**Product: small round robot car chassis, two layers, two driven wheels**

**Who and why**
- Schools, clubs and hobbyists buy it through specialist dealers to build line followers and small remote-controlled cars.
- It is sold as a bare chassis. Buyers add their own battery, controller and leads.

**What it must do**
- Carry 0.3 kg on top, with its centre up to 20 mm ahead of or behind the middle.
- Run from 6 V and still move at 3 V. Each motor may draw at most 0.5 A when stalled, to suit low-cost drivers.
- Reach 0.35 m/s on a level floor, fully loaded at 6 V.
- Climb a 5 degree ramp and turn on the spot.
- Cross tape and mat edges 1 mm high.
- Let a buyer count wheel travel in steps of 15 mm or finer.

**Limits**
- It stays within a 110 mm circle, also while turning, and within 60 mm of height.
- Bare mass is at most 225 g.
- The top takes a 70 x 50 mm board on M3 spacers, or a battery under a 20 mm strap.
- It is used indoors on dry, hard floors.

**Service**
- Wheels come off by hand. Everything else needs only small cross-head screwdrivers.
- Dealers stock wearing parts for at least five years, so their supply can't hang on another firm's catalogue.

**Business**
- Volume is 3,000 a year.
- Cost is at most US$25 per chassis, with tooling spread over three years.
- The maker is a small robot-kit workshop. It can fund and store six dedicated tools at most, and one person assembles at a bench.

The designer's answer:

Axes: x runs along the axle, y fore and aft, z up from the floor.

## Design decisions

**1. The loads are small, so fit and grip matter more than strength.**
- The pieces add up to about 185 g, and I carry 195 g for the bare chassis. With 300 g on top, the weight is 0.495 x 9.81 = 4.86 N, or 2.4 N per tyre when balanced.
- The ramp takes 4.86 x sin 5° = 0.42 N. I allow 0.5 N for rolling drag, so the tyres must push with 0.92 N.

**2. The wheels go inside the circle.**
- With 19 mm tyres outside the lower deck, a 110 mm limit would leave a deck about 61 mm wide.
- Instead the lower deck is a 100 mm disc with a notch for each wheel. The tyres' furthest corners lie 49.5 mm from the centre, just inside the edge of the round top deck.
- The tyres are 47 mm across and their tops stand 47 mm above the floor. The top deck passes over them with its underside at 50.5 mm, so it stays a full disc.

**3. There are two ball casters, and they don't quite touch.**
- With one caster, 2.9 N of payload 20 mm past the axle on the other side would tip the chassis. I put one at each end, 41.5 mm from the axle.
- Four points can't all meet a real floor. If the balls were level with the tyres, a small error would lift a driven wheel. Pushed home, each ball therefore clears the floor by 2.5 mm, and the chassis leans 3.5 degrees onto one of them.
- The sharp foot of a 5 degree ramp sets that clearance. With the axle over the bend it takes 41.5 x tan 5° / 2 = 1.8 mm, and the rest allows for squashed and worn tyres. With 43 mm tyres the balls would clear by only 0.5 mm, and would hold the tyres 1.3 mm off the floor.
- The lean carries the payload's centre, 64 mm up, another (64 - 23.5) x sin 3.5° = 2.5 mm outward. On a level floor the off-centre payload then puts 2.9 x 22.5 / 41.5 = 1.6 N on that ball. On the ramp it reaches about 2.2 N.
- A 12 mm ball climbs a 1 mm edge with 1.6 x 0.66 = 1.1 N of push. A 6 mm ball would need 1.8 N.

**4. Small in-line gearmotors fit between the wheels.**
- Each wheel needs 0.92 / 2 x 0.0235 = 0.0108 N m on the ramp.
- A bought N20 unit, 63 to 1 and 200 rpm at 6 V, is rated at 0.014 N m. It stalls at 0.056 N m and 0.36 A.
- Two larger right-angle gearmotors of about 30 g each would replace 19 g of N20s and add about 41 g to the chassis.
- Free speed is π x 0.047 x 200 / 60 = 0.49 m/s. Level drag uses about a tenth of the stall torque, which leaves about 0.44 m/s.
- Stalled motors could push with 2 x 0.056 / 0.0235 = 4.8 N. The tyres slip first, at about 3.9 N for a friction of 0.8.

**5. The wheel reaches back over its gearbox.**
- The gearbox enters the tyre by 5.6 mm. The tread centre is then only 3.9 mm from the gearbox face, and the output bush carries about 2.4 x 9.5 / 5.5 = 4.1 N.
- With the tyre wholly outside the face, its side would stand at 50.7 mm, beyond the deck.
- The solder tags of the two motors stay 11.8 mm apart, which leaves room for leads.
- The gearmotors are ordered with short leads and a plug, at some extra cost. With the buyer's leads soldered to the tags, changing a motor would also take a soldering iron.

**6. The motor is held by its can.**
- A bracket on the gearbox face would have to reach 7.2 mm past the notch edge, into the wheel. A moulded ABS clamp bridges the motor on the deck instead.
- The wheel load levers the motor up about its inner end. The clamp must press with 2.4 x 27.9 / 10.3 = 6.5 N.
- Two crush ribs in its roof end 0.3 mm below the top of a full-size motor, so they take up the motor's tolerance. A groove over the gearbox's rear plate holds the motor endwise.

**7. The wheel is pressed on, with no screw.**
- The ABS hub has a D bore, a slit that lets it spring, and two crush ribs that press the shaft onto its flat.
- At stall the flat sees a peak of about 3 x 56 / (1.12² x 8.1) = 17 MPa, well under the strength of ABS.
- The natural rubber tyre is stretched over the hub. Two keys drive it, with 56 / (2 x 12.9) = 2.2 N each.
- Twelve teeth on the hub's inner side give one count per 148 / 12 = 12.3 mm.

**8. The decks are plain 2 mm aluminium 5052-H32.**
- The loaded pair of standoffs carries 2.6 N of payload, 27 mm from the axle. The lower deck's section through the centre hole is 41.5 mm wide and sees at most 70 / 27.7 = 2.5 MPa, as the caster relieves it.
- Strength would allow thinner sheet. I keep 2 mm for stiffness in the hand. At 3 mm the pair would gain 33 g for no use.
- Four brass standoffs hold the decks 32 mm apart, which leaves 3.5 mm over the tyres.
- The top deck has four holes of its own at (±32, ±22), for the corners of a 70 x 50 mm board. None of the holes that both decks share lies there.

**9. The caster opens at the top.**
- The 12 mm ball rolls on four 3 mm balls. A closed cup with side windows would need slides in its mould, a cost that the US$25 limit argues against. I run the windows out to the top and close them with a plug, so both moulds open straight.
- The mouth is 10.5 mm across and keeps the ball in.
- Cup and plug are PA6, which slides and wears well against steel.

**10. Six tools at most decides who makes what.**
- Wheels, clamps and casters can be bought, but the five-year supply of spares calls for our own drawings.
- The brushed gearmotors wear too, and stay a bought type. We lay in our own five-year stock of spares, sized by a wear test. It ties up money and shelf room.
- Clamp, hub, tyre, cup and plug take five moulds. Blanking dies for two decks would make seven tools, so the decks are laser cut.
- Printing the four plastic pieces means 24,000 prints a year. At 20 minutes each that is 8,000 machine hours.
- Left and right, and front and rear, use the same pieces.

## Making

- **Decks:** laser cut, then tumbled. They have no bends.
- **Standoffs:** sawn from hexagon brass bar, then faced, drilled and tapped at both ends.
- **Clamp, cup, plug:** injection moulded in two-plate moulds with 0.6 degree draft.
- **Hub:** injection moulded. Two slides form the drum with its well, and this is the only mould with slides.
- **Tyre:** compression moulded, parted in the fine groove round the tread.
- **Bought:** gearmotors with short leads and a plug, balls, M3 x 6 deck screws, M2 x 8 clamp screws with nuts, and 2 x 8 thread-forming caster screws.
- **Cables:** none beyond the gearmotors' own short leads. The buyer's leads rise from the motors' plugs through the top deck's openings.

## Assembly and service

1. Lay a plug on its back. Put in four small balls and the large one, then press the cup over them.
2. Screw both casters under the lower deck from above.
3. Press nuts into the clamps and stretch tyres over hubs.
4. Lay each motor on the deck, hold its clamp down with the groove over the rear plate, and screw from below.
5. Back the motor's tail and push the wheel on, flat to flat.
6. Fit the standoffs, then the top deck.

The nuts can't turn, so a clamp needs only a screwdriver. A caster's screw heads lie under the top deck, which must come off first.

## Check against the brief

| Target | Verdict |
|---|---|
| 110 mm circle, 60 mm high | Met: 100 mm, and 54.5 mm over the screw heads. Leaning on a caster, it sweeps about 104 mm and stands about 56 mm high |
| 225 g bare | Met: about 185 g |
| 0.3 kg, 20 mm off centre | Missed: the decks and casters carry it easily, with 2.5 MPa of the roughly 190 MPa at which the sheet yields and at most 2.2 N, but the motor clamps may creep below the grip they need, to 10 / 2 = 5 N of 6.5 N (point 1 below) |
| 6 V, moves at 3 V, 0.5 A | Met: 0.36 A. At 3 V the stall torque of about 0.028 N m is still well above 0.0108 |
| 0.35 m/s loaded | Met by calculation: about 0.44 m/s. Caster drag is to be tested |
| 5 degree ramp | Met by calculation: at a sharp foot, with the axle over the bend, the balls need 41.5 x tan 5° / 2 = 1.8 mm of the 2.5 mm they clear. On the slope itself the torque is enough, 0.0108 of 0.014 N m |
| Turn on the spot | Met by calculation: the wheels are driven separately. Tyre scrub takes about 0.8 x 4.86 x 19 / 4 = 18.5 N mm and caster drag 0.4 x 41.5 = 16.6 N mm, so each wheel needs 35.1 / (2 x 35.6) x 0.0235 = 0.0116 of 0.014 N m |
| 1 mm edges | To be tested: the cup clears the floor by about 1.8 mm, and with one ball on the edge and the other on the floor the tyres keep a margin of 2.5 - 1 / 2 = 2 mm |
| Board, strap, M3 | Met: the board's diagonal is 86 mm on a 100 mm disc, with M3 holes for its corners at (±32, ±22), and the slots are 25 mm long. They open 3.5 mm above the tyres, so the strap must be thin and pulled flat |
| Travel steps of 15 mm | Met for the step: 12.3 mm. Counting it isn't shown: there is no dedicated mount, so a sensor's place on the lower deck has to be worked out and its reading tested |
| Indoor, dry floors | Met without seals, but hair can reach the open gears and casters. A run on a hairy floor must show whether they need covers, which the model lacks |
| Wheel off by hand | To be tested: estimated at 15 to 70 N |
| Screwdrivers only | Met: all screws are cross-head, and a motor's leads part at their plug |
| Spares for five years | Met for wheels, clamps and casters, from our own moulds and standard steel balls. Missed for the brushed gearmotors, which wear and are a bought type, until our own stock of them is sized and bought (point 2 below) |
| Six tools, one assembler | Met for the tools: five moulds. For one assembler, the time per chassis has still to be measured against 3,000 a year |
| US$25 | Not costed, and open (point 3 below). Served by slide-free caster and clamp moulds, flat decks and shared pieces |

Trade-offs and weak points:
- The chassis rocks by 2.5 mm either way at each caster, 5 mm in all, and a buyer's line sensor near the edge rises and falls with it. A trial must show that it reads over that range. A hollow bend sharper than about 6.9 degrees lifts the driven tyres.
- Caster drag will vary, at an estimated 0.17 to 0.4 N.
- The clamp's grip is the weakest point. At the loosest fit I estimate 10 N, and creep may halve that to less than the 6.5 N needed. The ribs' crest, 9.70 mm above the feet, is the size to gauge.

Still open, and all three hold up the release:
1. Thicken the clamp's roof until it presses with over 2 x 6.5 = 13 N at the loosest fit. The thickness has to be worked out and the creep tested, and the model that follows doesn't have it yet.
2. Run the wear test that sizes the stock of spare gearmotors, then buy the stock.
3. Cost the pieces, the assembly and the five moulds, spread over 3 x 3,000 = 9,000 chassis. If the sum passes US$25, a piece or its process has to change.

design.py (build123d, millimetres) builds the pieces and their assembly, and ends with product, the parts list, where each made piece names the folder of its shop programs. Its other words: bodies: what moves as one, the first standing still; joins: how the copies of a body hold; joints: a tree, each at 0 in the pose drawn; couples: gears, screws, belts and cables; rolls: how it runs on the floor; cables: drawn only; order: each copy with the way it comes from, and how far; show: about six seconds of the product at work; slack: loose by nature, but captive; along: threaded on before the wire is fixed; carries: the load of its use; yearly: how many are made in a year; spec: the ratings, loads, sizes and flows of such a product; drives: what moves each axis; tools: tool points with their payload.

FILE: design.py
"""Two-layer 2WD round robot car chassis: x along the axle, y fore and aft (front at -y), z up."""
from math import acos, cos, degrees, hypot, pi, radians, sin, sqrt, tan

from build123d import *


# Decks
deck_d = 100
deck_t = 2
deck_gap = 32
m3_hole = 3.2
standoff_hole = 3.4
m2_hole = 2.4
centre_hole = 7.5
standoff_at = (17, 27)  # each place stands for its mirror images too
spare_holes = [(8.5, 7), (14.5, 18.5), (8.5, 27), (26.5, 28.5), (37, 28.5), (17, 37), (26.5, 37)]
board_hole_at = (32, 22)  # the corners of a 70 x 50 board
port_y, port_size, port_r = 12.5, (8, 5), 0.8  # openings for the buyer's leads
strap_slot_x, strap_slot_l = 29, 25
top_slot_at, low_slot_at, short_slot_l = (11.5, 43), (8.5, 34), 6
notch_x, notch_l, notch_r, horn_r = 24.5, 49.5, 0.5, 1.5

# Standoffs
standoff_af = 4.7
standoff_thread, standoff_pitch = 3, 0.5
standoff_thread_l = 6
standoff_drill_l = 8.5
standoff_chamfer = 0.2

# N20 gearmotor: the face of the gearbox is its z = 0
motor_w, motor_h = 12, 10
gearbox_l, can_l = 9, 15
shaft_d, shaft_flat, shaft_l = 3, 2.5, 9.3
bush_d, bush_h, flat_from = 3.9, 0.6, 0.9
face_thread, face_pitch = 1.6, 9
plate_t, plate_r, mid_plate_z = 0.8, 0.5, -5.2
post_d, post_at = 2.4, (3.6, -3)
can_t, cap_t, cap_plug = 0.4, 1.2, 1.5
cap_boss_d, cap_boss_h = 5, 1.2
cap_key_w, cap_key_l = 2, 1.5
bead_l, bead_w, bead_pitch = 5, 0.8, 3.4
tag_pitch, tag_w, tag_t, tag_l, tag_hole = 7, 1.5, 0.3, 1.8, 0.7
lead_w, lead_l, lead_plug = 0.7, 12, (7, 7, 5)  # short leads, drawn standing up from the tags
gear_module, pressure_angle, backlash = 0.15, 20, 0.02
meshes = [(14, 33), (13, 34), (13, 35), (10, 38)]  # pinion and wheel, from the rotor out: 63 to 1
gear_pin_d, gear_pin_angle, gear_hub_d = 0.7, 34, 1.4
spindle_d, running_play, end_play = 1, 0.04, 0.05
wheel_w, output_wheel_w = 1, 1.4
rotor_d, rotor_l, rotor_z, air_gap = 7.6, 6, -18, 0.2
pole_w, pole_shoe, pole_slot, rotor_core_d = 1.2, 0.6, 1, 2.4
coil_t, coil_from, coil_to = 0.8, 1.3, 2.8
magnet_h, magnet_l = 6.4, 8
rotor_bush_d, rotor_bush_l = 3, 1.2
brush_t, brush_w = 0.1, 0.8

# Motor clamps
clamp_from, clamp_l = 13.5, 12
clamp_wall, clamp_h, clamp_r = 1.2, 11.5, 1.5
clamp_screw_x, clamp_pitch = 18, 19
ear_d, ear_y, ear_h = 8.5, 8.5, 3
roof_t, saddle_r = 1, 3
pad_w, pad_root_w = 1, 6  # the roof swells to a narrow pad, whose two crush ribs bear on the motor
pad_rib_x, pad_rib_l = 2.5, 0.2  # to each side of the screws
clamp_squeeze = 0.3  # the ribs end this much below the top of a full-size motor: they flatten to suit it, and the roof springs
side_play, plate_play = 0.05, 0.15  # to each side of the motor, and round its rear plate
plate_seat_h = 1.2  # the groove for that plate widens below this depth
nut_af, nut_h, nut_play = 4, 1.6, 0.1  # ISO 4032 M2
nut_bite = 0.1  # of three crush ribs, which keep the nut in its pocket

# Wheels: the hub's outer face is its z = 0
hub_face_x = 41
hub_d = 27
hub_w, hub_web, hub_wall = 10.8, 1.8, 2.4
hub_edge_r, dish_d, dish_depth, dish_r = 1, 22, 0.4, 1
drive_key_span, drive_key_w = 26.7, 3  # two keys cross the well and drive the tyre
boss_d = 7.4
bore_play, bore_corner_r = 0.04, 0.4  # the bore is this much over the 3 mm D shaft, and relieved at the ends of its flat
grip_bite, grip_l, grip_angle = 0.12, 0.5, 30  # two crush ribs beside the slit press the shaft on the flat
slit_w, slit_l = 0.7, 7
well_d, well_w = 25, 4  # a rib of the tyre lies in this well
rib_count, rib_t, rib_l = 6, 1.1, 7
tooth_count, tooth_gap, tooth_l = 12, 3.4, 2.5  # for a reflective encoder
tyre_d, tyre_w = 47, 19
tyre_mouth_d, tyre_mouth_r, tyre_wall_d = 28.6, 0.8, 41
tyre_lip_d, tyre_step_d, tyre_lip_w = 27.2, 28.2, 0.8  # a ledge in the mouth, just outside the hub
crown_w, crown_drop, shoulder_r = 14, 0.5, 5
tyre_stretch = 0.9  # bore and rib are drawn as moulded, 3 % under the hub
tread_count, tread_depth = 20, 1
groove_w, groove_waist, groove_wave = 2.8, 0.9, 1
centre_groove_w, centre_groove_depth = 0.5, 0.2
wheel_turn = -16

# Ball casters: the face on the deck is their z = 0
caster_y = 41.5
caster_pitch = 16.4
cup_d, cup_h, cup_edge_r = 15.8, 11.8, 1.8
cup_boss_d, cup_boss_h = 5.2, 8
cup_blend_r, blend_bite = 1.5, 0.1
lid_t = 1  # the plug's flange lies between the cup and the deck, and closes the windows at the top
window_w, window_h, window_angle = 2.3, 4.7, 45
window_throat = 1.8
ball_d, small_ball_d, small_ball_count = 12, 3, 4
ball_lift = 2.5  # the sharp foot of a 5 degree ramp takes 1.8 of it
ball_play, ball_drop = 0.1, 0.2  # the seat is wider than the ball, and lies below it
mouth_land = 0.5
contact_angle = 48  # of the small balls above the big one's equator; they stand high in their windows, where they can't wedge
pilot_d, pilot_depth = 1.6, 6.6
plug_t, plug_play, plug_relief = 1.8, 0.05, 0.5
plug_key_r = 7  # four keys enter the windows and clock the plug
skirt_t, skirt_l, skirt_gap = 1, 2.2, 3.4
plug_bite = 0.15  # four ribs on the skirt spring the cup's wall, and hold the plug with about 15 N

# Screws: thread, length, head across, head high
deck_screw = (3, 6, 5.5, 2)  # JIS B 1111
clamp_screw = (2, 8, 4, 1.6)  # ISO 7045
caster_screw = (2, 8, 3.8, 1.6)  # thread-forming

# Rigid mouldings
draft = 0.6
lead_in, root_r = 0.3, 0.5
crush_rib_d = 0.5

# Worked out
axle_z = tyre_d / 2
low_top = axle_z - motor_h / 2
low_under = low_top - deck_t
top_under = low_top + deck_gap
top_face = top_under + deck_t
motor_face_x = hub_face_x - shaft_l
boss_l = shaft_l - flat_from  # the hub stops on the end of the shaft's flat, clear of the bush
can_front = -gearbox_l
can_back = can_front - can_l + cap_t
cap_back = can_back - cap_t
ball_z = ball_d / 2 + ball_lift - low_under
cup_boss_x = caster_pitch / 2
seat_r, seat_z = ball_d / 2 + ball_play, ball_z - ball_drop
socket_r = small_ball_d / 2 + ball_play
small_ball_r = (ball_d + small_ball_d) / 2 * cos(radians(contact_angle))
small_ball_z = ball_z + (ball_d + small_ball_d) / 2 * sin(radians(contact_angle))
slope = tan(radians(draft))
cup_bore_r = seat_r - (seat_z + lid_t) * slope
first_pin = Vector(gear_module * sum(meshes[0]) / 2, 0).rotate(Axis.Z, gear_pin_angle + 180)
third_pin = Vector(gear_module * sum(meshes[-1]) / 2, 0).rotate(Axis.Z, gear_pin_angle)
output_wheel_z = -plate_t - end_play - output_wheel_w
BASE = (Align.CENTER, Align.CENTER, Align.MIN)
HANG = (Align.CENTER, Align.CENTER, Align.MAX)


def mirrored(x, y):
    """A place and its mirror images about both centre lines."""
    return sorted({(i * x, j * y) for i in (-1, 1) for j in (-1, 1)})


def crush_rib(length):
    """A fine rib along z with a ramp at each end. It lies mostly inside its wall, and flattens to suit the mating piece."""
    with BuildPart() as rib:
        with BuildSketch(Plane.XZ):
            Polygon((0, -length / 2 - crush_rib_d), (crush_rib_d / 2, -length / 2), (crush_rib_d / 2, length / 2), (0, length / 2 + crush_rib_d), align=None)
        revolve(axis=Axis.Z)
    return rib.part


# ---------------------------------------------------------------- decks and standoffs

def deck_pattern():
    """The disc with the holes that both decks share."""
    with BuildSketch() as disc:
        Circle(deck_d / 2)
        Circle(centre_hole / 2, mode=Mode.SUBTRACT)
        with Locations(*mirrored(0, port_y)):
            RectangleRounded(*port_size, port_r, mode=Mode.SUBTRACT)
        with Locations(*mirrored(*standoff_at)):
            Circle(standoff_hole / 2, mode=Mode.SUBTRACT)
        for place in spare_holes:
            with Locations(*mirrored(*place)):
                Circle(m3_hole / 2, mode=Mode.SUBTRACT)
    return disc.sketch


def make_top_deck():
    with BuildPart() as deck:
        with BuildSketch():
            add(deck_pattern())
            with Locations(*mirrored(*board_hole_at)):
                Circle(m3_hole / 2, mode=Mode.SUBTRACT)
            with Locations(*mirrored(strap_slot_x, 0)):
                SlotOverall(strap_slot_l, m3_hole, rotation=90, mode=Mode.SUBTRACT)
            with Locations(*mirrored(*top_slot_at)):
                SlotOverall(short_slot_l, m3_hole, mode=Mode.SUBTRACT)
        extrude(amount=deck_t)
    return deck.part


def make_lower_deck():
    with BuildPart() as deck:
        with BuildSketch() as plan:
            add(deck_pattern())
            with Locations(*mirrored(notch_x + deck_d / 2, 0)):
                RectangleRounded(deck_d, notch_l, notch_r, mode=Mode.SUBTRACT)
            horns = [v for v in plan.vertices() if abs(hypot(v.X, v.Y) - deck_d / 2) < 0.01]
            fillet(horns, horn_r)
            with Locations(*mirrored(*low_slot_at)):
                SlotOverall(short_slot_l, m3_hole, mode=Mode.SUBTRACT)
            with Locations(*mirrored(clamp_screw_x, clamp_pitch / 2), *mirrored(caster_pitch / 2, caster_y)):
                Circle(m2_hole / 2, mode=Mode.SUBTRACT)
        extrude(amount=deck_t)
    return deck.part


def make_standoff():
    core = (standoff_thread - standoff_pitch) / 2
    major = standoff_thread / 2
    with BuildPart() as post:
        with BuildSketch():
            RegularPolygon(standoff_af / 2, 6, major_radius=False)
        extrude(amount=deck_gap)
        # M3 at both ends, drilled deeper than it is tapped
        with BuildSketch(Plane.XZ):
            Polygon((0, 0), (major + standoff_chamfer, 0), (major, standoff_chamfer), (major, standoff_thread_l), (core, standoff_thread_l),
                    (core, standoff_drill_l), (0, standoff_drill_l + core / tan(radians(59))), align=None)
            mirror(about=Plane.XZ.offset(-deck_gap / 2))
        revolve(axis=Axis.Z, mode=Mode.SUBTRACT)
    return post.part


# ---------------------------------------------------------------- motor clamp

def clamp_channel():
    """The room for the N20's 12 x 10 body, run out past both ends. It clears the gears whichever flat the motor lies on."""
    half, flare = motor_w / 2 + side_play, motor_h * slope
    pad, under = motor_h - clamp_squeeze + crush_rib_d / 2, clamp_h - roof_t
    flank = [(half + flare + lead_in, 0), (half + flare, lead_in), (half, under)]
    slot, top = plate_t / 2 + plate_play, motor_h + plate_play
    groove = [(slot + lead_in + flare, 0), (slot + lead_in, top - plate_seat_h - 2 * lead_in), (slot, top - plate_seat_h), (slot, top)]
    with BuildPart() as channel:
        with BuildSketch(Plane.YZ) as section:
            Polygon(*flank, *((-y, z) for y, z in reversed(flank)), align=None)
            fillet(section.vertices().group_by(Axis.Y)[-1], saddle_r)
            Polygon((-pad_w / 2, pad), (pad_w / 2, pad), (pad_root_w / 2, under), (-pad_root_w / 2, under), align=None, mode=Mode.SUBTRACT)
        extrude(amount=3 * clamp_l, both=True)
        with Locations(*((x, y, pad) for x, y in mirrored(pad_rib_x, 0))):
            add(crush_rib(pad_rib_l), rotation=(0, -90, 0), mode=Mode.SUBTRACT)
        # a groove across both saddles takes the corners of the gearbox's rear plate, and holds the motor endwise
        with BuildSketch(Plane.XZ.offset(pad_root_w / 2), Plane.XZ.offset(-half)):
            with Locations((motor_face_x - gearbox_l + plate_t / 2 - clamp_screw_x, 0)):
                Polygon(*groove, *((-x, z) for x, z in reversed(groove)), align=None)
        extrude(amount=half - pad_root_w / 2)
    return channel.part


def make_motor_clamp():
    """Its origin lies on the deck, midway between its screws. Both feet lie flat on the deck."""
    pocket = (nut_af + nut_play) / 2
    with BuildPart() as clamp:
        with BuildSketch():
            with Locations(*mirrored(0, ear_y)):
                Circle(ear_d / 2)
        extrude(amount=ear_h, taper=draft)
        # the nuts are pressed into pockets in the ears, where they neither turn nor fall out
        with BuildSketch(Plane.XY.offset(ear_h)):
            with Locations(*mirrored(0, clamp_pitch / 2)):
                RegularPolygon(pocket, 6, major_radius=False)
        extrude(amount=-nut_h, mode=Mode.SUBTRACT)
        chamfer(clamp.edges().filter_by(GeomType.LINE).group_by(Axis.Z)[-1], lead_in)
        for way in (-1, 1):
            with Locations((0, way * clamp_pitch / 2, ear_h - nut_h)):
                with PolarLocations((nut_af + crush_rib_d) / 2 - nut_bite, 3, -90 * way):
                    add(crush_rib(nut_h))
        with Locations(*mirrored(0, clamp_pitch / 2)):
            Cylinder(m2_hole / 2, ear_h, align=BASE, mode=Mode.SUBTRACT)
        with BuildSketch():
            with Locations((clamp_from + clamp_l / 2 - clamp_screw_x, 0)):
                Rectangle(clamp_l, motor_w + 2 * clamp_wall)
        extrude(amount=clamp_h, taper=draft)
        fillet(clamp.edges().filter_by(Axis.X).group_by(Axis.Z)[-1], clamp_r)
        add(clamp_channel(), mode=Mode.SUBTRACT)
    return clamp.part


# ---------------------------------------------------------------- wheel

def bore_section():
    """The bore for the N20's 3 mm D shaft, its flat toward +y."""
    flat = shaft_flat - shaft_d / 2
    with BuildSketch() as section:
        Circle((shaft_d + bore_play) / 2)
        with Locations((0, flat - bore_corner_r)):
            Rectangle(2 * shaft_d, shaft_d, align=(Align.CENTER, Align.MIN), mode=Mode.SUBTRACT)
            SlotCenterToCenter(2 * sqrt(shaft_d ** 2 / 4 - flat ** 2), 2 * bore_corner_r)
    return section.sketch


def drive_keys():
    with BuildSketch() as keys:
        Rectangle(drive_key_span, drive_key_w)
        Circle(well_d / 2 - tyre_stretch, mode=Mode.SUBTRACT)
    return keys.sketch


def make_wheel_hub():
    rim, inside, boss = hub_d / 2, hub_d / 2 - hub_wall, boss_d / 2
    seat = (hub_w - well_w) / 2
    web = dish_depth + hub_web
    full = hub_w + tooth_l
    with BuildPart() as rib:
        with BuildSketch(Plane.YX.offset(web)):
            with Locations((0, (boss + inside) / 2)):
                Rectangle(rib_t, inside - boss + rib_t)
        extrude(amount=rib_l - web, taper=draft)
    with BuildPart() as hub:
        # dished face, boss, and the drum with its well
        with BuildSketch(Plane.XZ) as section:
            Polygon((0, 0), (0, -boss_l), (boss - boss_l * slope, -boss_l), (boss, -web), (inside - full * slope, -web), (inside, -full),
                    (rim - tooth_l * slope, -full), (rim, -hub_w), (rim, -seat - well_w), (well_d / 2, -seat - well_w), (well_d / 2, -seat), (rim, -seat),
                    (rim, 0), (dish_d / 2 + 2 * dish_depth, 0), (dish_d / 2, -dish_depth), (boss, -dish_depth), (boss - dish_depth / 2, 0), align=None)
            fillet(section.vertices().group_by(Axis.Y)[-1].sort_by(Axis.X)[-1], hub_edge_r)
            fillet([v for v in section.vertices() if v.Y > -2 * dish_depth and abs(v.X - dish_d / 2) < 3 * dish_depth], dish_r)
            roots = [v for v in section.vertices() if abs(v.Y + web) < 0.01 or (v.Y < -web and abs(v.X - well_d / 2) < 0.01)]
            fillet(roots, root_r)
        revolve(axis=Axis.Z)
        extrude(Plane.XY.offset(-seat) * drive_keys(), amount=-well_w)
        # gaps between the encoder teeth
        with BuildSketch(Plane.XY.offset(-hub_w)):
            with PolarLocations(rim - hub_wall / 2, tooth_count):
                Rectangle(2 * hub_wall, tooth_gap)
        extrude(amount=-tooth_l, mode=Mode.SUBTRACT)
        with PolarLocations(0, rib_count):
            add(rib.part)
        # D bore with its lead-in and crush ribs, and the round-ended slit that lets it spring on the shaft
        extrude(bore_section(), amount=-boss_l, mode=Mode.SUBTRACT)
        extrude(Plane.XY.offset(-boss_l) * offset(bore_section(), lead_in, mode=Mode.PRIVATE), amount=lead_in, taper=45, mode=Mode.SUBTRACT)
        with Locations((0, 0, -boss_l / 2)):
            with PolarLocations((shaft_d + crush_rib_d) / 2 - grip_bite, 2, -90 - grip_angle, 2 * grip_angle, endpoint=True):
                add(crush_rib(grip_l))
        with BuildSketch(Plane.XY.offset(-boss_l)):
            with Locations((0, -slit_l / 2)):
                SlotOverall(slit_l, slit_w + 2 * boss_l * slope, rotation=90)
        extrude(amount=boss_l, taper=draft, mode=Mode.SUBTRACT)
    return hub.part


def tyre_section(depth):
    """The tyre's section, that deep under the crown."""
    crown, side, lip = tyre_d / 2 - depth, tyre_w / 2, hub_w / 2 + tyre_lip_w
    bore, rib = (hub_d - tyre_stretch) / 2, (well_d - tyre_stretch) / 2
    with BuildSketch(Plane.XZ) as section:
        with BuildLine():
            tread = ThreePointArc((crown - crown_drop, -crown_w / 2), (crown, 0), (crown - crown_drop, crown_w / 2))
            for end, way in ((0, -1), (1, 1)):
                shoulder = RadiusArc(tread @ end, (tyre_wall_d / 2 - depth, way * side), -way * shoulder_r)
                Polyline(shoulder @ 1, (tyre_mouth_d / 2, way * side), (tyre_step_d / 2, way * lip), (tyre_lip_d / 2, way * lip),
                         (hub_d / 2, way * (hub_w / 2 - hub_edge_r / 2)), (bore, way * (hub_w / 2 - 1.5 * hub_edge_r)), (bore, way * well_w / 2), (rib, way * well_w / 2))
            Line((rib, -well_w / 2), (rib, well_w / 2))
        make_face()
        fillet([v for v in section.vertices() if abs(hypot(v.X, v.Y) - hypot(tyre_mouth_d / 2, side)) < 0.01], tyre_mouth_r)
        fillet([v for v in section.vertices() if abs(v.X - rib) < 0.01], root_r)
    return section.sketch


def make_tyre():
    side = tyre_w / 2 + 1
    with BuildPart() as tyre:
        revolve(tyre_section(0), axis=Axis.Z)
        # cross grooves: a wave, wide at the shoulders and narrow at the crown
        with BuildSketch(Plane.YZ.offset(tyre_mouth_d / 2 + tread_depth), mode=Mode.PRIVATE) as groove:
            with BuildLine():
                for end in (-1, 1):
                    flanks = [ThreePointArc((hand * groove_waist / 2, 0), (end * groove_wave + hand * groove_w / 4, end * side / 2), (end * groove_wave / 2 + hand * groove_w / 2, end * side))
                              for hand in (-1, 1)]
                    Line(flanks[0] @ 1, flanks[1] @ 1)
            make_face()
        cutter = extrude(groove.sketch, amount=tyre_d / 4, dir=(1, 0, 0), mode=Mode.PRIVATE)
        with PolarLocations(0, tread_count):
            add(cutter, mode=Mode.SUBTRACT)
        # the carcass is the floor of the grooves
        revolve(tyre_section(tread_depth), axis=Axis.Z)
        # notches for the hub's keys, open to both sides
        extrude(drive_keys(), amount=hub_w / 2, both=True, mode=Mode.SUBTRACT)
        # a fine groove round the crown
        with BuildSketch(Plane.XZ):
            with Locations((tyre_d / 2, 0)):
                Rectangle(2 * centre_groove_depth, centre_groove_w)
        revolve(axis=Axis.Z, mode=Mode.SUBTRACT)
    return tyre.part


# ---------------------------------------------------------------- ball caster

def cup_body():
    """The outside of the caster with its two screw bosses, cup and lid in one."""
    # a blend runs out just inside both the wall and the boss
    to_cup, to_boss = cup_d / 2 + cup_blend_r - blend_bite, cup_boss_d / 2 + cup_blend_r - blend_bite
    blend_x = (to_cup ** 2 - to_boss ** 2 + cup_boss_x ** 2) / (2 * cup_boss_x)
    blend_y = sqrt(to_cup ** 2 - blend_x ** 2)
    with BuildPart() as boss:
        with BuildSketch():
            Polygon((cup_boss_x, 0), (blend_x, blend_y), (0, 0), (blend_x, -blend_y), align=None)
        extrude(amount=cup_boss_h, dir=(0, 0, -1))
        with Locations((blend_x, blend_y), (blend_x, -blend_y)):
            Cone(cup_blend_r + cup_boss_h * slope, cup_blend_r, cup_boss_h, align=HANG, mode=Mode.SUBTRACT)
        with Locations((cup_boss_x, 0)):
            Cone(cup_boss_d / 2 - cup_boss_h * slope, cup_boss_d / 2, cup_boss_h, align=HANG)
    with BuildPart() as body:
        Cone(cup_d / 2 - cup_h * slope, cup_d / 2, cup_h, align=HANG)
        fillet(body.edges().filter_by(GeomType.CIRCLE).sort_by(Axis.Z)[0], cup_edge_r)
        with PolarLocations(0, 2):
            add(boss.part)
    return body.part


def cup_windows():
    """Four slots, open toward the lid. Each begins as a pocket for a small ball, behind a throat that is too narrow to pass or wedge it."""
    jamb = [(small_ball_r, window_throat / 2), (small_ball_r + socket_r, window_throat / 2), (cup_d / 2, window_w / 2)]
    with BuildPart() as window:
        with BuildSketch():
            Polygon(*((x, -y) for x, y in jamb), *reversed(jamb), align=None)
        extrude(amount=window_h, taper=-draft)
        with Locations((small_ball_r, 0)):
            Cone(socket_r - window_h * slope, socket_r, window_h, align=BASE)
    with BuildPart() as windows:
        with Locations((0, 0, -lid_t - window_h)):
            with PolarLocations(0, small_ball_count, window_angle):
                add(window.part)
    return windows.part


def make_caster_cup():
    lip_z = mouth_land - cup_h
    mouth = sqrt(seat_r ** 2 - (lip_z - seat_z) ** 2)
    with BuildPart() as cup:
        add(cup_body())
        split(bisect_by=Plane.XY.offset(-lid_t), keep=Keep.BOTTOM)
        # the 12 mm ball goes in from the lid's side; the mouth is too small to pass it
        with BuildSketch(Plane.XZ):
            with BuildLine():
                Polyline((mouth, lip_z), (mouth, -cup_h), (0, -cup_h), (0, -lid_t), (cup_bore_r + lead_in, -lid_t), (cup_bore_r, -lid_t - lead_in), (seat_r, seat_z))
                RadiusArc((seat_r, seat_z), (mouth, lip_z), seat_r)
            make_face()
        revolve(axis=Axis.Z, mode=Mode.SUBTRACT)
        add(cup_windows(), mode=Mode.SUBTRACT)
        with Locations(*((x, y, -lid_t) for x, y in mirrored(cup_boss_x, 0))):
            Cylinder(pilot_d / 2, pilot_depth - lid_t, align=HANG, mode=Mode.SUBTRACT)
            Cone(pilot_d / 2, (pilot_d + lead_in) / 2, lead_in, align=HANG, mode=Mode.SUBTRACT)
    return cup.part


def make_caster_plug():
    """Pressed into the cup, it shuts the five balls in; backed by the deck, it takes their thrust."""
    spigot, end = cup_bore_r - plug_play, -plug_t - skirt_l
    thrust = Vector(cos(radians(contact_angle)), 0, sin(radians(contact_angle)))
    with BuildPart() as plug:
        add(cup_body())
        split(bisect_by=Plane.XY.offset(-lid_t), keep=Keep.TOP)
        with Locations(*mirrored(cup_boss_x, 0)):
            Cylinder(m2_hole / 2, lid_t, align=HANG, mode=Mode.SUBTRACT)
        # spigot and skirt, with gaps for the small balls and keys for the windows
        with BuildSketch(Plane.XZ):
            Polygon((0, -lid_t), (0, -plug_t), (spigot - skirt_t, -plug_t), (spigot - skirt_t + skirt_l * slope, end),
                    (spigot - lead_in, end), (spigot + (end + lid_t) * slope, end + lead_in), (spigot, -lid_t), align=None)
        revolve(axis=Axis.Z)
        with BuildSketch(Plane.XY.offset(-plug_t)):
            with PolarLocations(spigot, small_ball_count, window_angle):
                Rectangle(skirt_gap, skirt_gap)
        extrude(amount=-skirt_l, mode=Mode.SUBTRACT)
        with BuildSketch(Plane.XY.offset(-lid_t)):
            with PolarLocations(plug_key_r / 2, small_ball_count, window_angle):
                Rectangle(plug_key_r, window_throat - 2 * plug_play)
        extrude(amount=lid_t - plug_t)
        with Locations((0, 0, -lid_t - skirt_l / 2)):
            with PolarLocations(cup_bore_r + plug_bite - crush_rib_d / 2, small_ball_count):
                add(crush_rib(skirt_l))
        # each small ball turns in a socket, which it meets in line with its load; the big ball runs clear
        with PolarLocations(0, small_ball_count, window_angle):
            with Locations(Vector(small_ball_r, 0, small_ball_z) - thrust * ball_play):
                Sphere(socket_r, rotation=(90, 0, 0), mode=Mode.SUBTRACT)
        with Locations((0, 0, ball_z)):
            Sphere(ball_d / 2 + plug_relief, rotation=(0, 90, 0), mode=Mode.SUBTRACT)
    return plug.part


def make_ball(d):
    with BuildPart() as ball:
        Sphere(d / 2)
    return ball.part


# ---------------------------------------------------------------- bought N20 gearmotor

def can_section(inset=0.0):
    with BuildSketch() as section:
        Circle(motor_w / 2 - inset)
        Rectangle(motor_w, motor_h - 2 * inset, mode=Mode.INTERSECT)
    return section.sketch


def gear_section(teeth):
    """Involute spur teeth, the first on +x."""
    pitch = gear_module * teeth / 2
    base, root, tip = pitch * cos(radians(pressure_angle)), pitch - 1.25 * gear_module, pitch + gear_module

    def involute(r):
        angle = acos(min(base / r, 1))
        return tan(angle) - angle

    def point(r, side, k):
        half = pi / (2 * teeth) - backlash / (4 * pitch) + involute(pitch) - involute(r)
        return Vector(r, 0).rotate(Axis.Z, 360 * k / teeth + side * degrees(half))

    flank = (root, pitch - gear_module / 2, pitch, pitch + gear_module / 2, tip)
    with BuildSketch() as section:
        Polygon(*(point(r, side, k) for k in range(teeth) for side in (-1, 1) for r in flank[::-side]), align=None)
    return section.sketch


def make_motor_can():
    with BuildPart() as can:
        extrude(Plane.XY.offset(can_front) * can_section(), amount=can_back - can_front)
        extrude(Plane.XY.offset(can_front - can_t) * can_section(can_t), amount=-can_l, mode=Mode.SUBTRACT)
        with Locations((0, 0, can_front)):
            Cylinder(rotor_bush_d / 2, can_t, align=HANG, mode=Mode.SUBTRACT)
        # notches for the end cap's keys, and the beads that locate the magnets
        with Locations(*((x, y, can_back) for x, y in mirrored(motor_w / 2, 0) + mirrored(0, motor_h / 2))):
            Box(cap_key_w, cap_key_w, cap_key_l, align=BASE, mode=Mode.SUBTRACT)
        for way in (-1, 1):
            with BuildSketch(Plane.XZ.offset(way * motor_h / 2)):
                with Locations(*((x, rotor_z + rotor_l / 2) for x, _ in mirrored(bead_pitch / 2, 0))):
                    SlotOverall(bead_l, bead_w, rotation=90)
            extrude(amount=-way * can_t / 2, mode=Mode.SUBTRACT)
    return can.part


def make_motor_cap():
    with BuildPart() as cap:
        extrude(Plane.XY.offset(can_back) * can_section(), amount=-cap_t)
        with BuildSketch(Plane.XY.offset(can_back)):
            Rectangle(motor_w, cap_key_w)
            Rectangle(cap_key_w, motor_h)
            add(can_section(), mode=Mode.INTERSECT)
            add(can_section(can_t))
            Circle(tag_pitch / 2 + tag_w / 2, mode=Mode.SUBTRACT)
        extrude(amount=cap_plug)
        with Locations((0, 0, cap_back)):
            Cylinder(cap_boss_d / 2, cap_boss_h, align=HANG)
        with Locations((0, 0, can_back)):
            Cylinder(rotor_bush_d / 2, rotor_bush_l, align=HANG, mode=Mode.SUBTRACT)
            Cylinder(tag_w / 2, cap_t + cap_boss_h, align=HANG, mode=Mode.SUBTRACT)
            with Locations(*mirrored(tag_pitch / 2, 0)):
                Box(tag_t, tag_w, cap_t, align=HANG, mode=Mode.SUBTRACT)
    return cap.part


def make_motor_terminal():
    """A solder tag with its leaf brush."""
    with BuildPart() as tag:
        with BuildSketch(Plane.YZ.offset((tag_pitch - tag_t) / 2)) as blade:
            with Locations((0, cap_back - tag_l)):
                Rectangle(tag_w, tag_l + cap_t + cap_plug, align=(Align.CENTER, Align.MIN))
            fillet(blade.vertices().group_by(Axis.Y)[0], tag_w / 3)
            with Locations((0, cap_back - tag_l + tag_w / 2)):
                Circle(tag_hole / 2, mode=Mode.SUBTRACT)
        extrude(amount=tag_t)
        with Locations(((tag_pitch + tag_t) / 2, tag_w / 2, can_back + cap_plug)):
            Box((tag_pitch + tag_w) / 2, brush_t, brush_w, align=(Align.MAX, Align.MIN, Align.MAX))
    return tag.part


def make_motor_leads():
    """Two short leads, soldered to the inner sides of the tags, and their plug."""
    middle = cap_back - tag_l / 2
    with BuildPart() as leads:
        with Locations(*((way * (tag_pitch - tag_t - lead_w) / 2, -tag_w / 2, middle) for way in (-1, 1))):
            Box(lead_w, lead_l, lead_w, align=(Align.CENTER, Align.MIN, Align.CENTER))
        with Locations((0, lead_l - tag_w / 2, middle)):
            Box(*lead_plug, align=(Align.CENTER, Align.MIN, Align.CENTER))
    return leads.part


def make_motor_magnet():
    with BuildPart() as magnet:
        with BuildSketch(Plane.XY.offset(rotor_z + rotor_l / 2)):
            add(can_section(can_t))
            Circle(rotor_d / 2 + air_gap, mode=Mode.SUBTRACT)
            Rectangle(motor_w, magnet_h, align=(Align.MIN, Align.CENTER), mode=Mode.INTERSECT)
        extrude(amount=magnet_l / 2, both=True)
    return magnet.part


def make_motor_bush():
    with BuildPart() as bush:
        Cylinder(rotor_bush_d / 2, rotor_bush_l, align=HANG)
        Cylinder((spindle_d + running_play) / 2, rotor_bush_l, align=HANG, mode=Mode.SUBTRACT)
    return bush.part


def make_motor_rotor():
    """Shaft, three-pole stack, commutator and pinion."""
    nose = mid_plate_z - plate_t - 2 * end_play
    with BuildPart() as rotor:
        with Locations((0, 0, nose)):
            Cylinder(spindle_d / 2, nose - cap_back, align=HANG)
        extrude(Plane.XY.offset(nose) * gear_section(meshes[0][0]), amount=-output_wheel_w)
        with BuildSketch(Plane.XY.offset(rotor_z)):
            Circle(rotor_d / 2)
            Circle(rotor_d / 2 - pole_shoe, mode=Mode.SUBTRACT)
            with PolarLocations(rotor_d / 2, 3, 60):
                Rectangle(rotor_d / 2, pole_slot, mode=Mode.SUBTRACT)
            with PolarLocations(0, 3):
                Rectangle((rotor_d - pole_shoe) / 2, pole_w, align=(Align.MIN, Align.CENTER))
            Circle(rotor_core_d / 2)
        extrude(amount=rotor_l)
        # commutator and thrust collar, between the two bushes
        with Locations((0, 0, can_back + end_play)):
            Cylinder(tag_w / 2, can_front - rotor_bush_l - can_back - 2 * end_play, align=BASE)
    return rotor.part


def make_motor_coil():
    with BuildPart() as coil:
        with BuildSketch(Plane.YZ.offset(coil_from)):
            with Locations((0, rotor_z + rotor_l / 2)):
                RectangleRounded(pole_w + 2 * coil_t, rotor_l + 2 * coil_t, coil_t)
                Rectangle(pole_w, rotor_l, mode=Mode.SUBTRACT)
        extrude(amount=coil_to - coil_from)
    return coil.part


def make_gearbox_frame():
    """Three plates on two posts, with the gear pins and the output bush."""
    with BuildPart() as frame:
        for top in (0, mid_plate_z, plate_t - gearbox_l):
            with BuildSketch(Plane.XY.offset(top)):
                RectangleRounded(motor_w, motor_h, plate_r)
            extrude(amount=-plate_t)
        Cylinder(bush_d / 2, bush_h, align=BASE)
        with Locations((0, 0, bush_h)):
            Cylinder((shaft_d + running_play) / 2, bush_h + plate_t, align=HANG, mode=Mode.SUBTRACT)
        with Locations(*mirrored(face_pitch / 2, 0)):
            Cylinder(face_thread / 2, plate_t, align=HANG, mode=Mode.SUBTRACT)
        with Locations((0, 0, mid_plate_z)):
            Cylinder((spindle_d + running_play) / 2, plate_t, align=HANG, mode=Mode.SUBTRACT)
            with Locations(first_pin):
                Cylinder(gear_module * (meshes[1][0] / 2 + 2), plate_t, align=HANG, mode=Mode.SUBTRACT)
        with Locations((0, 0, can_front)):
            Cylinder(rotor_bush_d / 2, plate_t, align=BASE, mode=Mode.SUBTRACT)
        with Locations(post_at, -Vector(post_at)):
            Cylinder(post_d / 2, gearbox_l, align=HANG)
            # the cross recesses of the two flush screws
            for turn in (0, 90):
                Box(post_d * 0.6, post_d / 8, plate_t / 2, rotation=(0, 0, turn), align=HANG, mode=Mode.SUBTRACT)
        with Locations(first_pin):
            Cylinder(gear_pin_d / 2, gearbox_l, align=HANG)
        with Locations(third_pin):
            Cylinder(gear_pin_d / 2, plate_t - mid_plate_z, align=HANG)
    return frame.part


def cluster_gear(stage, bore, front, wheel_z, back):
    """The wheel of one mesh and the pinion of the next, with a hub that reaches back to a plate."""
    with BuildPart() as gear:
        extrude(Plane.XY.offset(wheel_z) * gear_section(meshes[stage + 1][0]), amount=front - wheel_z)
        extrude(Plane.XY.offset(wheel_z) * gear_section(meshes[stage][1]), amount=-wheel_w)
        with Locations((0, 0, back)):
            Cylinder(gear_hub_d / 2, wheel_z - back, align=BASE)
            Cylinder((bore + running_play) / 2, front - back, align=BASE, mode=Mode.SUBTRACT)
    return gear.part


def make_first_gear():
    return cluster_gear(0, gear_pin_d, mid_plate_z + wheel_w + 4 * end_play, mid_plate_z - plate_t - end_play, can_front + plate_t + end_play)


def make_second_gear():
    return cluster_gear(1, spindle_d, output_wheel_z - end_play, mid_plate_z + wheel_w + 2 * end_play, mid_plate_z + end_play)


def make_third_gear():
    return cluster_gear(2, gear_pin_d, -plate_t - end_play, output_wheel_z - 4 * end_play, mid_plate_z + end_play)


def make_output_shaft():
    with BuildPart() as shaft:
        with Locations((0, 0, output_wheel_z)):
            Cylinder(shaft_d / 2, shaft_l - output_wheel_z, align=BASE)
            Cylinder(spindle_d / 2, output_wheel_z - mid_plate_z + plate_t, align=HANG)
        chamfer(shaft.edges().group_by(Axis.Z)[-1], lead_in / 2)
        with Locations((0, shaft_flat - shaft_d / 2, flat_from)):
            Box(shaft_d, shaft_d, shaft_l, align=(Align.CENTER, Align.MIN, Align.MIN), mode=Mode.SUBTRACT)
        extrude(Plane.XY.offset(output_wheel_z) * gear_section(meshes[-1][1]), amount=output_wheel_w)
    return shaft.part


# ---------------------------------------------------------------- bought fasteners

def make_pan_screw(d, length, head_d, head_h):
    """Cross-recessed pan head."""
    with BuildPart() as screw:
        with BuildSketch(Plane.XZ):
            with BuildLine():
                Polyline((d / 2.5, head_h), (0, head_h), (0, -length), (d / 2, -length), (d / 2, 0), (head_d / 2, 0), (head_d / 2, head_h / 3))
                RadiusArc((head_d / 2, head_h / 3), (d / 2.5, head_h), -head_h * 0.8)
            make_face()
        revolve(axis=Axis.Z)
        for plane in (Plane.XZ, Plane.YZ):
            with BuildSketch(plane):
                Polygon((-d * 0.75, head_h), (-d / 6, head_h / 4), (d / 6, head_h / 4), (d * 0.75, head_h), align=None)
            extrude(amount=d / 8, both=True, mode=Mode.SUBTRACT)
    return screw.part


def make_clamp_nut():
    with BuildPart() as nut:
        with BuildSketch():
            RegularPolygon(nut_af / 2, 6, major_radius=False)
            Circle(clamp_screw[0] / 2, mode=Mode.SUBTRACT)
        extrude(amount=nut_h)
    return nut.part


# ---------------------------------------------------------------- places

def in_mesh(turn, teeth, toward, mate_teeth):
    """The turn of a gear that lies in the direction `toward` from one that stands at `turn`."""
    return toward + 180 - (180 - teeth * (toward - turn)) / mate_teeth


third_turn = in_mesh(wheel_turn, meshes[3][1], gear_pin_angle, meshes[3][0])
second_turn = in_mesh(third_turn, meshes[2][1], gear_pin_angle + 180, meshes[2][0])
first_turn = in_mesh(second_turn, meshes[1][1], gear_pin_angle + 180, meshes[1][0])
rotor_turn = in_mesh(first_turn, meshes[0][1], gear_pin_angle, meshes[0][0])

sides = [Rot(0, 0, 180), Rot(0, 0, 0)]  # right (-x), left (+x)
motors = [side * Location(Plane((motor_face_x, 0, axle_z), x_dir=(0, 1, 0), z_dir=(1, 0, 0))) for side in sides]
clamps = [side * Pos(clamp_screw_x, 0, low_top) for side in sides]
hubs = [motor * Pos(0, 0, shaft_l) * Rot(0, 0, wheel_turn) for motor in motors]
casters = [Pos(x, y, low_under) for x, y in mirrored(0, caster_y)]  # front, rear
small_ball_angles = [window_angle + 360 * k / small_ball_count for k in range(small_ball_count)]
upside_down = Rot(180, 0, 0)

if __name__ == "__main__":
    standoff, clamp, hub, tyre = make_standoff(), make_motor_clamp(), make_wheel_hub(), make_tyre()
    cup, plug, ball, small_ball = make_caster_cup(), make_caster_plug(), make_ball(ball_d), make_ball(small_ball_d)
    can, cap, terminal, magnet, bush = make_motor_can(), make_motor_cap(), make_motor_terminal(), make_motor_magnet(), make_motor_bush()
    rotor, coil, frame, shaft = make_motor_rotor(), make_motor_coil(), make_gearbox_frame(), make_output_shaft()
    first_gear, second_gear, third_gear = make_first_gear(), make_second_gear(), make_third_gear()
    m3_screw, m2_screw, tapping_screw = make_pan_screw(*deck_screw), make_pan_screw(*clamp_screw), make_pan_screw(*caster_screw)
    nut, leads = make_clamp_nut(), make_motor_leads()
    assembly = Compound(children=[
        Pos(0, 0, low_under) * make_lower_deck(),  # Lower deck-1
        Pos(0, 0, top_under) * make_top_deck(),  # Top deck-1
        *[Pos(x, y, low_top) * standoff for x, y in mirrored(*standoff_at)],  # Standoff
        *[Pos(x, y, top_face) * m3_screw for x, y in mirrored(*standoff_at)],  # Top screw
        *[Pos(x, y, low_under) * upside_down * m3_screw for x, y in mirrored(*standoff_at)],  # Bottom screw
        *[place * clamp for place in clamps],  # Motor clamp
        *[Pos(x, y, low_under) * upside_down * m2_screw for x, y in mirrored(clamp_screw_x, clamp_pitch / 2)],  # Clamp screw
        *[Pos(x, y, low_top + ear_h - nut_h) * nut for x, y in mirrored(clamp_screw_x, clamp_pitch / 2)],  # Clamp nut
        *[place * can for place in motors],  # Motor can
        *[place * cap for place in motors],  # Motor end cap
        *[place * Rot(0, 0, turn) * terminal for place in motors for turn in (0, 180)],  # Motor terminal
        *[place * leads for place in motors],  # Motor leads
        *[place * Rot(0, 0, turn) * magnet for place in motors for turn in (0, 180)],  # Motor magnet
        *[place * Pos(0, 0, z) * bush for place in motors for z in (can_front, can_back)],  # Motor bush
        *[place * Rot(0, 0, rotor_turn) * rotor for place in motors],  # Motor rotor
        *[place * Rot(0, 0, rotor_turn + turn) * coil for place in motors for turn in (0, 120, 240)],  # Motor coil
        *[place * frame for place in motors],  # Gearbox frame
        *[place * Pos(first_pin) * Rot(0, 0, first_turn) * first_gear for place in motors],  # First gear
        *[place * Rot(0, 0, second_turn) * second_gear for place in motors],  # Second gear
        *[place * Pos(third_pin) * Rot(0, 0, third_turn) * third_gear for place in motors],  # Third gear
        *[place * Rot(0, 0, wheel_turn) * shaft for place in motors],  # Output shaft
        *[place * hub for place in hubs],  # Wheel hub
        *[place * Pos(0, 0, -hub_w / 2) * tyre for place in hubs],  # Tyre
        *[place * cup for place in casters],  # Caster cup
        *[place * plug for place in casters],  # Caster plug
        *[place * Pos(0, 0, ball_z) * ball for place in casters],  # Caster ball
        *[place * Rot(0, 0, turn) * Pos(small_ball_r, 0, small_ball_z) * small_ball for place in casters for turn in small_ball_angles],  # Support ball
        *[place * Pos(x, y, deck_t) * tapping_screw for place in casters for x, y in mirrored(caster_pitch / 2, 0)],  # Caster screw
    ])

# ---------------------------------------------------------------- product

GEARMOTOR = "N20 gearmotor 6 V 200 rpm 0.36 A, spur gearbox 63:1, with short leads and plug"
DECK_SCREW = {"bought": "pan head screw M3x6, cross recess, JIS B 1111", "material": "steel", "finish": "zinc steel",
              "threads": [{"male": True, "d": standoff_thread, "pitch": standoff_pitch, "from": [0, 0, 0], "to": [0, 0, -deck_screw[1]]}]}
SIDES = {1: "right", 2: "left"}
OUTWARD = {1: [-1, 0, 0], 2: [1, 0, 0]}
ENDS = {1: "front", 2: "rear"}
UP, DOWN, AXLE = [0, 0, 1], [0, 0, -1], [1, 0, 0]


def copies(name, count, group=1):
    """The names of the first, second ... `count` copies of a piece."""
    return [f"{name}-{(group - 1) * count + k + 1}" for k in range(count)]


def spot(place):
    return [round(v, 3) for v in place.position]


def motor_part(material, finish, grams):
    return {"bought": GEARMOTOR, "material": material, "finish": finish, "grams": grams}


def gearmotor(n):
    counts = {"Motor can": 1, "Motor end cap": 1, "Motor terminal": 2, "Motor leads": 1, "Motor magnet": 2, "Motor bush": 2, "Motor rotor": 1, "Motor coil": 3,
              "Gearbox frame": 1, "First gear": 1, "Second gear": 1, "Third gear": 1, "Output shaft": 1}
    return [copy for name, count in counts.items() for copy in copies(name, count, n)]


def train(n):
    """One side's turning bodies from the wheel in: name, copies, and the place of the axis."""
    side, motor = SIDES[n], motors[n - 1]
    return [(f"{side} wheel", [f"Output shaft-{n}", f"Wheel hub-{n}", f"Tyre-{n}"], motor),
            (f"{side} third gear", [f"Third gear-{n}"], motor * Pos(third_pin) * Pos(0, 0, output_wheel_z)),
            (f"{side} second gear", [f"Second gear-{n}"], motor * Pos(0, 0, mid_plate_z + wheel_w)),
            (f"{side} first gear", [f"First gear-{n}"], motor * Pos(first_pin) * Pos(0, 0, mid_plate_z)),
            (f"{side} rotor", [f"Motor rotor-{n}", *copies("Motor coil", 3, n)], motor * Pos(0, 0, rotor_z))]


def caster_steps(n):
    """Built upside down on its plug: the small balls lie in their sockets, the big one on them, and the cup is pressed over all."""
    return [{"put": [f"Caster plug-{n}"]},
            {"put": copies("Support ball", small_ball_count, n), "from": DOWN, "travel": 10},
            {"put": [f"Caster ball-{n}"], "from": DOWN, "travel": 15},
            {"put": [f"Caster cup-{n}"], "from": DOWN, "travel": 20}]


def drive_to(travel, seconds):
    """Both motors run, and the caster balls follow the floor."""
    return {"move": {"roll": travel, **{f"{end} ball.turn": round(degrees(2 * travel / ball_d)) for end in ENDS.values()}}, "seconds": seconds}


product = {
    "name": "Two-layer 2WD robot car chassis",
    "yearly": 3000,
    "pieces": {
        "Lower deck": {"folder": "lower_deck", "material": "aluminium 5052-H32", "finish": "aluminium"},
        "Top deck": {"folder": "top_deck", "material": "aluminium 5052-H32", "finish": "aluminium"},
        "Standoff": {"folder": "standoff", "material": "brass C360", "finish": "brass"},
        "Motor clamp": {"folder": "motor_clamp", "material": "ABS", "finish": "white plastic"},
        "Wheel hub": {"folder": "wheel_hub", "material": "ABS", "finish": "white plastic"},
        "Tyre": {"folder": "tyre", "material": "rubber NR", "finish": "black rubber"},
        "Caster cup": {"folder": "caster_cup", "material": "PA6", "finish": "white plastic"},
        "Caster plug": {"folder": "caster_plug", "material": "PA6", "finish": "white plastic"},
        "Caster ball": {"bought": f"BALL {ball_d}", "finish": "chrome"},
        "Support ball": {"bought": f"BALL {small_ball_d}", "finish": "chrome"},
        "Top screw": DECK_SCREW,
        "Bottom screw": DECK_SCREW,
        "Clamp screw": {"bought": "ISO7045 M2x8", "finish": "blackened steel"},
        "Clamp nut": {"bought": "ISO4032 M2", "finish": "blackened steel"},
        "Caster screw": {"bought": "TAPPING 2x8", "finish": "zinc steel"},
        "Motor can": motor_part("steel", "zinc steel", 1.9),
        "Motor end cap": motor_part("PA6", "black plastic", 0.25),
        "Motor terminal": motor_part("phosphor bronze", "tin", 0.02),
        "Motor leads": motor_part("PA6", "black plastic", 0.4),
        "Motor magnet": motor_part("ferrite", "dark grey plastic", 0.45),
        "Motor bush": motor_part("sintered bronze", "bronze", 0.05),
        "Motor rotor": motor_part("steel", "steel", 1.2),
        "Motor coil": motor_part("copper", "copper", 0.17),
        "Gearbox frame": motor_part("brass", "brass", 2.8),
        "First gear": motor_part("steel", "steel", 0.2),
        "Second gear": motor_part("steel", "steel", 0.2),
        "Third gear": motor_part("steel", "steel", 0.2),
        "Output shaft": motor_part("steel", "steel", 0.85),
    },
    "bodies": {
        "chassis": ["Lower deck-1"],
        **{name: parts for n in SIDES for name, parts, _ in train(n)},
        **{f"{end} ball": [f"Caster ball-{n}"] for n, end in ENDS.items()},
    },
    # Each tyre is stretched over its hub, with its rib in the well and its notches on the keys.
    # Each motor is squeezed between its clamp and the deck by the clamp's two screws, and held endwise by the clamp's groove.
    "joins": [
        *([f"Wheel hub-{n}", f"Output shaft-{n}", "press"] for n in SIDES),
        *([nut, f"Motor clamp-{n}", "press"] for n in SIDES for nut in copies("Clamp nut", 2, n)),
        *([f"Caster plug-{n}", f"Caster cup-{n}", "press"] for n in ENDS),
    ],
    # The wheels turn without end, both ways; the balls turn freely every way.
    "joints": [
        *({"name": name, "type": "hinge", "on": "chassis", "moves": name, "at": spot(place), "axis": AXLE} for n in SIDES for name, _, place in train(n)),
        *({"name": f"{end} ball", "type": "ball", "on": "chassis", "moves": f"{end} ball", "at": spot(casters[n - 1] * Pos(0, 0, ball_z)), "axis": AXLE, "slack": True} for n, end in ENDS.items()),
    ],
    "couples": [
        {"follows": fast[0], "drive": slow[0], "ratio": -wheel / pinion, "between": [fast[1][0], slow[1][0]]}
        for n in SIDES for slow, fast, (pinion, wheel) in zip(train(n), train(n)[1:], meshes[::-1])
    ],
    # 13,000 rpm through 63 to 1 is 206 rpm at the wheel, 0.51 m/s; peak is the stall torque of such motors at 6 V, rated a quarter of it.
    "drives": [{"joint": f"{side} wheel", "by": [f"Motor can-{n}", f"Motor rotor-{n}"], "rated": 0.014, "peak": 0.056, "speed": 1200} for n, side in SIDES.items()],
    "rolls": {"along": [0, -1, 0], "wheels": [[f"{side} wheel", f"Tyre-{n}"] for n, side in SIDES.items()]},
    "tools": [{"on": "Top deck-1", "at": [0, 0, top_face], "payload_kg": 0.3}],
    "carries": [{"on": ["Top deck-1"], "newtons": 3}],
    # The kit is sold bare, and its electrics end at the plugs on the motors' short leads.
    # Motor rail: the buyer's battery, 3 to 6 V, 0.08 A running free and 0.72 A with both motors stalled, through the buyer's switch.
    # Right and left motor: each on one half of the buyer's dual H bridge, by two leads from its plug up through an opening of the top deck.
    # There is no brake, encoder, sensor, stop button or fan.
    "cables": [],
    "order": [
        {"put": ["Lower deck-1"]},
        *(step for n, end in ENDS.items() for step in (
            {"group": f"{end} caster", "steps": caster_steps(n)},
            {"put": [f"@{end} caster"], "from": DOWN, "travel": 20},
            {"put": copies("Caster screw", 2, n), "from": UP, "travel": 15})),
        # Without its wheel a motor lies steady on the deck; the clamp comes with its nuts in it, and the wheel goes on last.
        *(step for n, side in SIDES.items() for step in (
            {"put": gearmotor(n), "from": UP, "travel": 30},
            {"group": f"{side} clamp", "steps": [{"put": [f"Motor clamp-{n}"]}, {"put": copies("Clamp nut", 2, n), "from": UP, "travel": 15}]},
            {"put": [f"@{side} clamp"], "from": UP, "travel": 30},
            {"put": copies("Clamp screw", 2, n), "from": DOWN, "travel": 15},
            {"group": f"{side} wheel", "steps": [{"put": [f"Wheel hub-{n}"]}, {"put": [f"Tyre-{n}"], "from": OUTWARD[n], "travel": 25}]},
            {"put": [f"@{side} wheel"], "from": OUTWARD[n], "travel": 30})),
        {"put": copies("Standoff", 4), "from": UP, "travel": 30},
        {"put": copies("Bottom screw", 4), "from": DOWN, "travel": 15},
        {"put": ["Top deck-1"], "from": UP, "travel": 20},
        {"put": copies("Top screw", 4), "from": UP, "travel": 15},
    ],
    "show": [drive_to(150, 2), drive_to(-100, 2.5), drive_to(0, 1.5)],
    "spec": {"size": [deck_d, deck_d, 54.5], "grams": 195, "volts": 6},
}
